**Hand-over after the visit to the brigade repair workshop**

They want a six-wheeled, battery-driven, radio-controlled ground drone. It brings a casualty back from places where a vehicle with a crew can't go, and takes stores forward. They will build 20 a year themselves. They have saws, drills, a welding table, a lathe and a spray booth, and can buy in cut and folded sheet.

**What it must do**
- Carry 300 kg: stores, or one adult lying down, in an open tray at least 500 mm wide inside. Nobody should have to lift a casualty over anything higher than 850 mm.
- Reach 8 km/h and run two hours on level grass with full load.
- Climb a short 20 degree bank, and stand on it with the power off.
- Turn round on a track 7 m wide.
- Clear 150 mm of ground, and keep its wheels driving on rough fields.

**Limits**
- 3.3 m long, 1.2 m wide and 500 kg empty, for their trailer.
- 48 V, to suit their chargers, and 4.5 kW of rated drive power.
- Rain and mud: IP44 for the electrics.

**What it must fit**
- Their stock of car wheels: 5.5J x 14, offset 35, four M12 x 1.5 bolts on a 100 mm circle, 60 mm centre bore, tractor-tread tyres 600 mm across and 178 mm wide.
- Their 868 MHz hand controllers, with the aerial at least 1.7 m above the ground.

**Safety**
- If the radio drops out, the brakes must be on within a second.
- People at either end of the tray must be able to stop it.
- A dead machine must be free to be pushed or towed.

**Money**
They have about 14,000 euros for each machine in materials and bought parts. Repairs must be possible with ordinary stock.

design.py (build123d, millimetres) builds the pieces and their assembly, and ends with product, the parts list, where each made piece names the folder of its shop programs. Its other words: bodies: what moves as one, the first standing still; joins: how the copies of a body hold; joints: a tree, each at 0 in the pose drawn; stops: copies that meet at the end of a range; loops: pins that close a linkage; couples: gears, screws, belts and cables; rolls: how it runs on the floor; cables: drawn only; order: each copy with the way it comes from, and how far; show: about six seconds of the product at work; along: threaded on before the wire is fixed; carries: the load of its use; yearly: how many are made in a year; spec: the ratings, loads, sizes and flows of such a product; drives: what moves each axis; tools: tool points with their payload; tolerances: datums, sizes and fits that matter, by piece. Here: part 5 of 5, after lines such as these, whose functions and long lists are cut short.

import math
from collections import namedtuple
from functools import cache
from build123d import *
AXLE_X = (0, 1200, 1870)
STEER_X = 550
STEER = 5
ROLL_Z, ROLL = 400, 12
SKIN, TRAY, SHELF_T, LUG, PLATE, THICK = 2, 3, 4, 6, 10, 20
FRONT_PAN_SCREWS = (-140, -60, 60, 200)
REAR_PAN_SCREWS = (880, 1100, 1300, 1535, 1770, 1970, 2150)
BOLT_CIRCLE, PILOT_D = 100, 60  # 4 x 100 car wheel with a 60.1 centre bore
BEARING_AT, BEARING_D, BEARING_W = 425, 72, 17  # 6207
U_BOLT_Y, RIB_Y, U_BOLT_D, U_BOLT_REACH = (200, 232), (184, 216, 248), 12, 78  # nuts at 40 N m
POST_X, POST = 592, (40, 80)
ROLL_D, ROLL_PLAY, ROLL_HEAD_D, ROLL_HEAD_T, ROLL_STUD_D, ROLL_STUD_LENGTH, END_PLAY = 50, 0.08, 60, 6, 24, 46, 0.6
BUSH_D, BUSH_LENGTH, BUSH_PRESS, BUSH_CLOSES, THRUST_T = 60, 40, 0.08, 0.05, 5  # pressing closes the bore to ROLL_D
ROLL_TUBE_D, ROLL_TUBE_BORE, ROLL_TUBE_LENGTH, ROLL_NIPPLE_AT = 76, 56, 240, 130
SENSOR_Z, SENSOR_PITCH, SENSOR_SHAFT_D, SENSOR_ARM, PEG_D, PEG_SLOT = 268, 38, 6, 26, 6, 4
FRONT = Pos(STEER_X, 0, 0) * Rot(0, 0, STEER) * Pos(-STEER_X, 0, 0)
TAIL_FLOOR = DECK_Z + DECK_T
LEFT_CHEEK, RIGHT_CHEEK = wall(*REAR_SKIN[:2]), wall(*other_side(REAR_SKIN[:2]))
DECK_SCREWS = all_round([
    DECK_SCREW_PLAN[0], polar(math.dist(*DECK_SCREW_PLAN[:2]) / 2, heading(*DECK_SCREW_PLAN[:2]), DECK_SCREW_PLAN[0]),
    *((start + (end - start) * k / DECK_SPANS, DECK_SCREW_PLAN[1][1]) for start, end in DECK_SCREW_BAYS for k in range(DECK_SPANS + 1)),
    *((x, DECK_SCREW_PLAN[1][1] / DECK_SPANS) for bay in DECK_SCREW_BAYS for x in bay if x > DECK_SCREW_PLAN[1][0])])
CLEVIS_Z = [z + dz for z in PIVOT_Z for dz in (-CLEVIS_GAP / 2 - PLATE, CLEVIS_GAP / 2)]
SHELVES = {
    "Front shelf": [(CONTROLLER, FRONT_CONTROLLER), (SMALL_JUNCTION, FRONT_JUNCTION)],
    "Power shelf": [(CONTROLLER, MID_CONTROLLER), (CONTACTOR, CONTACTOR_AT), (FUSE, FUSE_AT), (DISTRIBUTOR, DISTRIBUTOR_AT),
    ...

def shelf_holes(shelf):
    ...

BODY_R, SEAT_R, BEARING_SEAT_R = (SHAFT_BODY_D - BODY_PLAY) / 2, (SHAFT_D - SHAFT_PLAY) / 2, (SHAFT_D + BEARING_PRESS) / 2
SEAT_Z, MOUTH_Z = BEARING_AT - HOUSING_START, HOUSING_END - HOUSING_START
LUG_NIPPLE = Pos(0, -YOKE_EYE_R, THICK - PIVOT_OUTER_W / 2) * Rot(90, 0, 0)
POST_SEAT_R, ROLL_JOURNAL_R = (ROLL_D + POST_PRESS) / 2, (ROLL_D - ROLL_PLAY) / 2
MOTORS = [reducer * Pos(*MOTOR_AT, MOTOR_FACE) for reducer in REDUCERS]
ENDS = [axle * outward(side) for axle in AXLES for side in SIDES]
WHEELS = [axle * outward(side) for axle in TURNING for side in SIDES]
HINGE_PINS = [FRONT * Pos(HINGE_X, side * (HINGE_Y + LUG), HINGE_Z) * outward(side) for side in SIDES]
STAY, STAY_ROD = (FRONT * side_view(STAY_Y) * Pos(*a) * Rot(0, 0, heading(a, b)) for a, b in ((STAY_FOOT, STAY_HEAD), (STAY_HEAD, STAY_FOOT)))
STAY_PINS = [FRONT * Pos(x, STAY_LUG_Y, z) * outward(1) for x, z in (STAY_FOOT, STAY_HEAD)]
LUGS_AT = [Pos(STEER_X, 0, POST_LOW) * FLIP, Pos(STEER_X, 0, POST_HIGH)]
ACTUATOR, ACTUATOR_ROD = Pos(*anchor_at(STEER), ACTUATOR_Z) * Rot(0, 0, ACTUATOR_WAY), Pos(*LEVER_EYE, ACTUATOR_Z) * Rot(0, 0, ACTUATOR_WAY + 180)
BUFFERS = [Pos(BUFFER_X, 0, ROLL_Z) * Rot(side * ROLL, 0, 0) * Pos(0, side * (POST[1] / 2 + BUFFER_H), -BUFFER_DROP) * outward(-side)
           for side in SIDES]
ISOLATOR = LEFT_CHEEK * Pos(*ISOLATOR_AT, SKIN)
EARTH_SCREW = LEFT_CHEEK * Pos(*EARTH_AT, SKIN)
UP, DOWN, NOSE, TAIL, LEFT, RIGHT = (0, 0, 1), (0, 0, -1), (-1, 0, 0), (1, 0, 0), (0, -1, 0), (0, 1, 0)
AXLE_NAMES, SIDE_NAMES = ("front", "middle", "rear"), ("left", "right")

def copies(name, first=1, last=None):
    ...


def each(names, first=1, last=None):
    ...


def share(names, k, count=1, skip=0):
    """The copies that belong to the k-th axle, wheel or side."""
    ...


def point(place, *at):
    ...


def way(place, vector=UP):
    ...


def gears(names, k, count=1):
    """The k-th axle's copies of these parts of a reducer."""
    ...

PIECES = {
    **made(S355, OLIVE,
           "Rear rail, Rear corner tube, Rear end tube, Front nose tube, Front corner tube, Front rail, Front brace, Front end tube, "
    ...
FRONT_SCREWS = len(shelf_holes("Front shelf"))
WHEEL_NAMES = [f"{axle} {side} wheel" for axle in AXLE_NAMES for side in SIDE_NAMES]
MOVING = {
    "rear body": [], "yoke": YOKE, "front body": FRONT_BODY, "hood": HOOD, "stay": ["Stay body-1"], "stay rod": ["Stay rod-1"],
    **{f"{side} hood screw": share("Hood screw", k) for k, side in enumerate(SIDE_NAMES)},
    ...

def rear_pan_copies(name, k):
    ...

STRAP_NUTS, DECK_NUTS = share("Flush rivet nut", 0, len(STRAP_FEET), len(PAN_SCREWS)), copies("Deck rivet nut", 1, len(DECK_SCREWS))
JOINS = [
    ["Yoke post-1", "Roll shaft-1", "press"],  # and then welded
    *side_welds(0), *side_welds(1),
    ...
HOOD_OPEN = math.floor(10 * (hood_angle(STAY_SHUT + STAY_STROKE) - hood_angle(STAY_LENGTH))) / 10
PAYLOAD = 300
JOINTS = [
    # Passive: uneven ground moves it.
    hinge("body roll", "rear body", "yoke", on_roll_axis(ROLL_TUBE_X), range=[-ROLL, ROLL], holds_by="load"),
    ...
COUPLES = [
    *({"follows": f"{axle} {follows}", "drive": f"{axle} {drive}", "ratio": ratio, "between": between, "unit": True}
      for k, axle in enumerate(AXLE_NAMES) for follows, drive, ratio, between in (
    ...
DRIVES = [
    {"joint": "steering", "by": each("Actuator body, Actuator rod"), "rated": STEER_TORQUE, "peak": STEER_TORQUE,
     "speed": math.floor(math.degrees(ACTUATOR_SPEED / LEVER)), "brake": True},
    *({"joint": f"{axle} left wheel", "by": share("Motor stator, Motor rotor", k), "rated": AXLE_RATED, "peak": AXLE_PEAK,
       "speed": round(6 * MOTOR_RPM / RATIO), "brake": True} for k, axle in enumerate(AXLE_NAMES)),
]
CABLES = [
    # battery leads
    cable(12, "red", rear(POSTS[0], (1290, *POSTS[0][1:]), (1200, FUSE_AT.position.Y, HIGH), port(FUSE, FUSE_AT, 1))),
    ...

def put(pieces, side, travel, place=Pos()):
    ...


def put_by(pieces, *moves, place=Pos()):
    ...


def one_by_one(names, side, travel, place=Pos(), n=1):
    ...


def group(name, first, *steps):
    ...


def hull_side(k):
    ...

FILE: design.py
def hood_side(k):
    n, out = k + 1, (LEFT, RIGHT)[k]
    return [put([f"Hood side-{n}"], DOWN, 150), put(share("Hood post", k, 4), UP, 150),
            *one_by_one("Hood front rail, Hood side rail, Hood rear rail", UP, 60, n=n),
            put([f"Fender wall-{n}"], out, 40, FRONT), put([f"{SIDE_NAMES[k].capitalize()} fender-1"], out, 40, FRONT),
            *one_by_one("Fender edge, Short leg, Front leg, Short grab bar", out, 260, FRONT, n)]

def axle_end(k):
    """A welded tube, its shaft and its hub onto the reducer."""
    end, name, screws = ENDS[k], WHEEL_NAMES[k], share("Flange screw with thread lock", k, 4)
    return [group(f"{name} tube", share("Axle tube", k), put(share("Axle flange", k), DOWN, 30, end), put(share("Bearing housing", k), UP, 30, end),
                  put(share("Axle key", k), UP, 60)),
            put([f"@{name} tube"], UP, 200, end), put_by(screws[:2], (0, 0, 40), (0, 140, 0), place=end),
            put_by(screws[2:], (0, 0, 40), (0, -140, 0), place=end),
            group(f"{name} shaft", share("Half shaft", k), put(share("Wheel bearing inner, Wheel bearing outer", k), UP, 90, end)),
            put([f"@{name} shaft"], UP, 460, end), *one_by_one("Circlip, Lip seal, Hub, Hub cap, Hub screw with thread lock", UP, 80, end, k + 1)]


def axle(k):
    """Built on the bench, lifted in from below and clamped."""
    motor, name = MOTORS[k], f"{AXLE_NAMES[k]} axle"
    return [group(name, [*gears("Reducer case, Input pinion, Idler gear, Differential", k), *gears("Side gear", k, 2)],
                  put(share("Motor stator, Motor rotor", k), UP, 130, motor), put(share("Motor screw with thread lock", k, 4), UP, 200, motor),
                  put(share("Brake magnet, Brake disc, Brake lever", k), UP, 40, motor),
                  put(share("Brake screw with thread lock", k, 3), UP, 70, motor),
                  *axle_end(2 * k), *axle_end(2 * k + 1)),
            put([f"@{name}"], DOWN, 320), put(share("U-bolt", k, 4), DOWN, 200), put(share("Saddle nut", k, 8), UP, 360)]


def clevis(k):
    """Two plates and their block are welded and bored through on their own; a bar through both clevises lines them up on the bulkhead."""
    name = f"{('lower', 'upper')[k]} clevis"
    return [group(name, [f"Clevis plate-{2 * k + 1}"], put(share("Clevis block", k), UP, 30), put([f"Clevis plate-{2 * k + 2}"], UP, 30)),
            put([f"@{name}"], TAIL, 260, FRONT)]


def pan_screws(first, count, place=Pos()):
    return [put(copies("Pan screw with thread lock", first + k * count, first + (k + 1) * count - 1), side, 30, place)
            for k, side in enumerate((LEFT, RIGHT))]


REAR_WELDING = [
    {"put": ["Rear end tube-1"]}, put(copies("Rear rail", 1, 2), UP, 80), put("Cross member, Roll bulkhead", UP, 120),
    put(copies("Rear corner tube", 1, 2), UP, 80), put("Nose plate", NOSE, 30),
    put(copies("Saddle", 3, 6), DOWN, 60), put(share("Saddle rib", 0, 4 * len(RIB_Y), 2 * len(RIB_Y)), DOWN, 60),
    put(copies("Buffer bracket", 1, 2), NOSE, 30), put("Buffer tie", NOSE, 100), put(["Pan sill-3"], DOWN, 30),
    put(copies("Guard post", 1, 4), DOWN, 30), put(copies("Guard bar", 1, 2), DOWN, 30),
    put("Battery tray, Power shelf, Converter shelf, Rear shelf", UP, 260),
    put(copies("Deck post", 1, 8), UP, 30), put("Left cheek", UP, 40, LEFT_CHEEK), put("Right cheek", UP, 40, RIGHT_CHEEK),
    put("Left wall", LEFT, 260), put("Right wall", RIGHT, 260), put("Tail skin, Tail wall", TAIL, 30), put("Coaming", UP, 160),
    group("deck frame", ["Deck frame-1"], put(copies("Cross bar", 1, 2), DOWN, 30)), put(["@deck frame"], UP, 170),
    put("Nose rim", UP, 60), put(copies("Corner rim", 1, 2), UP, 60), put(copies("Short rim", 1, 2), UP, 60), put("Tail tray", TAIL, 30),
    put(copies("Long rim", 1, 2), UP, 30),
    put(["Cross bar-3"], TAIL, 30), put(copies("Tail post", 1, 3), TAIL, 30), put(["Cross bar-4"], TAIL, 30),
    put(copies("Stop plate", 1, 2), DOWN, 30), put(copies("Tail strut", 1, 2), DOWN, 60), *hull_side(0), *hull_side(1),
    put("Mast socket", UP, 120), put(copies("Rear stand-off", 1, 2), TAIL, 30), put(["Bumper-2"], TAIL, 30),
    put(DECK_NUTS, UP, 160), put(STRAP_NUTS, UP, 300),
    *(put(rear_pan_copies("Flush rivet nut", k), side, 30) for k, side in enumerate((LEFT, RIGHT)))]
ROLL_JOINT = [
    group("roll housing", ["Roll housing-1"], put("Roll flange", NOSE, 60), put(["Roll bush-1"], NOSE, 60), put(["Roll bush-2"], TAIL, 60)),
    put(["@roll housing"], NOSE, 300), put(copies("Roll screw with thread lock", 1, 6), NOSE, 70), put(["Grease nipple-3"], UP, 300),
    put_by("Roll collar", (25, 0, 0), (0, 0, -300)),
    *(put_by(copies(name, 1, 4), (30, 0, 0), (0, 0, -300)) for name in ("Collar washer", "Collar screw with thread lock")),
    *(put(share("Roll buffer", k), UP, 30, BUFFERS[k]) for k in (0, 1)),
    put(copies("Big gland", 3, 4), NOSE, 90), put(copies("Small gland", 2, 3), NOSE, 90),
    # The lugs' seats are bored while the post is still bare, one from each end.
    group("yoke", ["Yoke post-1"], put("Lower lug", DOWN, 30), put("Upper lug", UP, 30), put("Roll shaft", NOSE, 350),
          put("Sensor bracket", NOSE, 70),
          *(put(share("Steering bearing inner, Steering bearing outer", k), UP, 30, LUGS_AT[k]) for k in (0, 1)),
          put(copies("Grease nipple", 1), UP, 30, LUGS_AT[0] * LUG_NIPPLE),
          put(copies("Grease nipple", 2), UP, 30, LUGS_AT[1] * LUG_NIPPLE), put("Thrust washer", TAIL, 310)),
    put(["@yoke"], NOSE, 360), *(put_by([copy], (60, 0, 0), (0, 0, -260)) for copy in ("Thrust washer-2", "Thrust plate-1", "Roll nut-1"))]
FRONT_TUB = group(
    "front tub", ["Front end tube-1"], put(copies("Front brace", 1, 2), UP, 80), put(copies("Front rail", 1, 2), UP, 80),
    put(copies("Front corner tube", 1, 2), UP, 80), put("Front nose tube", UP, 80),
    put(copies("Saddle", 1, 2), DOWN, 60), put(share("Saddle rib", 0, 2 * len(RIB_Y)), DOWN, 60), put("Front bulkhead", TAIL, 30, FRONT),
    put("Clevis web", TAIL, 30, FRONT),
    *clevis(0), *clevis(1), put("Anchor beam, Front shelf", UP, 140), put("Anchor lug", UP, 80), put(["Tub lug-3"], UP, 80),
    put(copies("Hood catch", 1, 2), UP, 30), put("Tow beam", DOWN, 180), put(copies("Front stand-off", 1, 2), NOSE, 30, FRONT),
    put(copies("Front cheek", 1, 2), DOWN, 230), put("Nose skin", NOSE, 180, FRONT), put(copies("Tub lug", 1, 2), NOSE, 80, FRONT),
    put(copies("Pan sill", 1, 2), DOWN, 30), put("Bumper", NOSE, 30, FRONT), put("Tow eye", NOSE, 30, FRONT),
    *(put(share("Flush rivet nut", k, len(FRONT_PAN_SCREWS)), side, 30, FRONT) for k, side in enumerate((LEFT, RIGHT))),
    *axle(0), put("Motor controller, Front junction box", UP, 130), put(copies("Shelf screw with thread lock", 1, FRONT_SCREWS), UP, 130),
    put(copies("Big gland", 1, 2), TAIL, 260, FRONT), put("Small gland", TAIL, 260, FRONT),
    put_by("Fan", (-40, 0, 0), (0, 0, -170), place=FRONT), put(copies("Front fan screw with thread lock", 1, 4), TAIL, 260, FRONT),
    put_by("Actuator body, Actuator rod", (30, -30, 0), (0, 0, 120), place=ACTUATOR), put("Actuator pin", UP, 70),
    put("Actuator clip", TAIL, 20, ACTUATOR),
    put("Stay body, Stay rod", UP, 80), put_by(["Hinge pin-3"], (0, 25, 0), (0, 0, 80), place=FRONT), put(["Hinge clip-3"], NOSE, 20, STAY_PINS[0]))
CENTRE_JOINT = [
    FRONT_TUB, put(["@front tub"], NOSE, 160, ACTUATOR), put(copies("Pivot spacer", 1, 2), LEFT, 140), put(["Steering pin-1"], DOWN, 70),
    put(["Steering pin-2"], UP, 70),
    put(copies("Pin screw with thread lock", 1, 2), DOWN, 30), put(copies("Pin screw with thread lock", 3, 4), UP, 30),
    put(["Actuator pin-2"], UP, 70), put(["Actuator clip-2"], TAIL, 20, ACTUATOR_ROD),
    put_by("Angle sensor, Sensor shaft", (0, 0, 40), (0, -320, 0)), put(copies("Sensor screw with thread lock", 1, 2), UP, 30)]
ELECTRICS = [
    put("Isolator switch, Isolator key", UP, 90, ISOLATOR), put_by("Isolator nut", (0, 0, -70), (0, -200, 0), place=ISOLATOR),
    put("Earth screw", UP, 30, EARTH_SCREW), put_by("Earth nut", (0, 0, -60), (0, -60, 0), place=EARTH_SCREW),
    put(copies("Stop button", 1, 2), TAIL, 30), put_by(copies("Stop contact", 1, 2), (-30, 0, 0), (0, 0, -150)),
    put(["Stop button-3"], LEFT, 30), put_by(["Stop contact-3"], (0, 60, 0), (0, 0, 200)),
    put(["Stop button-4"], RIGHT, 30), put_by(["Stop contact-4"], (0, -60, 0), (0, 0, 200)),
    put("Charge socket", TAIL, 40), put_by("Socket ring", (-90, 0, 0), (0, 0, 200)),
    put(copies("Small gland", 4, 6), TAIL, 70),
    *(put_by([f"Small gland nut-{n}"], (-20, 0, 0), (-60, y, 0), (0, 0, 280)) for n, y in ((1, 50), (2, -50), (3, -50))),
    put_by(["Fan-2"], (-70, 0, 0), (0, 0, 250)), put(copies("Tail fan screw with thread lock", 1, 4), TAIL, 70),
    put_by("Tow lever base, Tow lever", (100, 0, 0), (0, 0, -300)), put_by(copies("Lever screw with thread lock", 1, 2), (-70, 0, 0), (0, 0, 300)),
    put([*copies("Motor controller", 2, 3), *each("Contactor, Main fuse, Fuse block, Control fuse, Precharge resistor, Precharge relay")], UP, 300),
    put_by("Junction box", (0, 0, 20), (-100, -20, 0), (0, 0, 280)),
    put_by("Converter 24 V, Converter 12 V, Steering driver", (0, 0, 20), (-100, 0, 0), (0, 0, 280)),
    put(copies("Shelf screw with thread lock", FRONT_SCREWS + 1, sum(len(shelf_holes(shelf)) for shelf in SHELVES)), UP, 300),
    put(copies("Rubber mount", 1, 4), UP, 300),
    group("control box", ["Control box-1"], put(each("Board insert, Lid insert", 1, 4), UP, 70), put(["Big gland-5"], NOSE, 20),
          put(["Big gland nut-1"], TAIL, 20), put(["Small gland-7"], RIGHT, 20),
          put(["Small gland nut-4"], LEFT, 20), put("Radio receiver", UP, 70), group("board", ["Control board-1"], put("Harness plug", UP, 20)),
          put(["@board"], UP, 70),
          put(copies("Board screw", 1, 4), UP, 70), put("Box gasket", UP, 20), put("Box lid", UP, 20), put(copies("Lid screw", 1, 4), UP, 30)),
    put_by(["@control box"], (0, 0, 20), (-60, 0, 0), (0, 0, 300)), put(copies("Mount screw", 1, 4), UP, 300),
    put("Battery mat", UP, 520), put("Battery", UP, 520),
    *(step for k in (0, 1) for step in (group(f"strap {k + 1}", share("Battery strap", k), put(share("Strap pad", k), DOWN, 50)),
                                        put([f"@strap {k + 1}"], UP, 300))), put(copies("Strap screw with thread lock", 1, 4), UP, 300)]
CLOSING = [
    put("Rear pan", DOWN, 230), *pan_screws(2 * len(FRONT_PAN_SCREWS) + 1, len(REAR_PAN_SCREWS)),
    put(copies("Sill screw with thread lock", 5, 6), DOWN, 30),
    group("hood", ["Hood top-1"], put("Hood nose", DOWN, 150), put("Hood beam", DOWN, 150), put(["Hood lug-3"], DOWN, 150),
          *hood_side(0), *hood_side(1), put(copies("Hood lug", 1, 2), NOSE, 30, FRONT)),
    put(["@hood"], UP, 300), *(put(share("Hinge pin", k), UP, 30, pin) for k, pin in enumerate(HINGE_PINS)),
    *(put(share("Hinge clip", k), NOSE, 20, pin) for k, pin in enumerate(HINGE_PINS)),
    put_by(["Hinge pin-4"], (0, 25, 0), (40, 0, 0), (0, 0, -360), place=FRONT),
    put_by(["Hinge clip-4"], (-12, 0, 0), (0, 0, -15), (0, -30, 0), (50, 0, 0), (0, 0, -340), place=FRONT),
    put_by(copies("Hood screw", 1, 2), (0, 0, 20), (-40, 0, 0), place=FRONT),
    put("Front pan", DOWN, 230), *pan_screws(1, len(FRONT_PAN_SCREWS), FRONT), put(copies("Sill screw with thread lock", 1, 4), DOWN, 30),
    put("Deck gasket", UP, 150), put_by("Front deck", (0, 0, 10), (40, 0, 0), (0, 0, 190)), put("Middle deck, Rear deck", UP, 150),
    put(copies("Deck screw with thread lock", 1, len(DECK_SCREWS)), UP, 150), group("mast", ["Mast-1"], put("Aerial", UP, 40)),
    put(["@mast"], UP, 150), put(copies("Mast screw with thread lock", 1, 2), TAIL, 20),
    *(step for k, wheel in enumerate(WHEELS)
      for step in (put(share("Tyre, Rim, Tyre valve", k), UP, 220, wheel), put(share("Wheel bolt", k, 4), UP, 80, wheel)))]

product = {
    "name": "Six-wheeled ground drone",
    "yearly": 20,
    "pieces": PIECES,
    "bodies": MOVING,
    "joins": JOINS,
    "joints": JOINTS,
    "loops": [{"between": ["actuator rod", "yoke"], "at": point(ACTUATOR_ROD), "axis": list(UP)},
              {"between": ["stay rod", "hood"], "at": point(STAY_ROD), "axis": way(STAY_ROD)},
              {"between": ["front body", "sensor arm"], "type": "slot", "along": way(FRONT, TAIL),
               "at": point(FRONT, STEER_X - SENSOR_ARM, 0, CLEVIS_Z[1] + PLATE - 3), "axis": list(UP)}],
    "couples": COUPLES,
    "stops": [{"joint": "body roll", "at": -ROLL, "between": ["Yoke post-1", "Roll buffer-1"]},
              {"joint": "body roll", "at": ROLL, "between": ["Yoke post-1", "Roll buffer-2"]},
              {"joint": "hood", "at": 0, "between": ["Hood top-1", "Front bulkhead-1"]},
              {"joint": "hood", "at": HOOD_OPEN, "between": ["Stay rod-1", "Stay body-1"]}],
    "drives": DRIVES,
    "rolls": {"along": list(NOSE), "wheels": [[name, f"Tyre-{k + 1}"] for k, name in enumerate(WHEEL_NAMES)], "driven_by": "middle left wheel"},
    "tools": [{"on": "Middle deck-1", "at": [sum(AXLE_X[1:]) / 2, 0, TAIL_FLOOR], "payload_kg": PAYLOAD}],
    "carries": [{"on": each("Front deck, Middle deck, Rear deck"), "newtons": 10 * PAYLOAD}],
    "tolerances": {
        "Half shaft": {"features": [{"at": [BEARING_SEAT_R, 0, BEARING_AT + BEARING_W / 2], "size": "js6"}]},
        "Bearing housing": {"features": [{"at": [BEARING_D / 2, 0, SEAT_Z + BEARING_W / 2], "size": "H7"}]},
        "Yoke post": {"features": [{"at": [ROLL_D / 2, 0, -POST[0] / 2], "size": "H7"}]},
        "Roll shaft": {"features": [{"at": [POST_SEAT_R, 0, POST[0] / 2], "size": "js7"}]},
        "Roll housing": {"features": [{"at": [BUSH_D / 2, 0, z], "size": "H7"} for z in (BUSH_LENGTH / 2, ROLL_TUBE_LENGTH - BUSH_LENGTH / 2)]},
        "Roll bush": {"features": [{"at": [(BUSH_D + BUSH_PRESS) / 2, 0, BUSH_LENGTH / 2], "size": "js7"}]}},
    "cables": CABLES,
    "order": [*REAR_WELDING, *ROLL_JOINT, *axle(1), *axle(2), *CENTRE_JOINT, *ELECTRICS, *CLOSING],
    "show": [{"move": {"steering": steer - STEER, **{f"{axle} left wheel": turn for axle in AXLE_NAMES}}, "seconds": seconds, "steady": True}
             for steer, turn, seconds in ((STEER, 60, 0.6), (25, 180, 1.2), (-20, 440, 2.7), (STEER, 590, 1.5))],
    "spec": {"grams": 435000, "volts": 48, "watts": 4500, "ip": 44, "run_hours": 2, "mates": [["Hub-1", f"PCD {BOLT_CIRCLE}"]]},
}
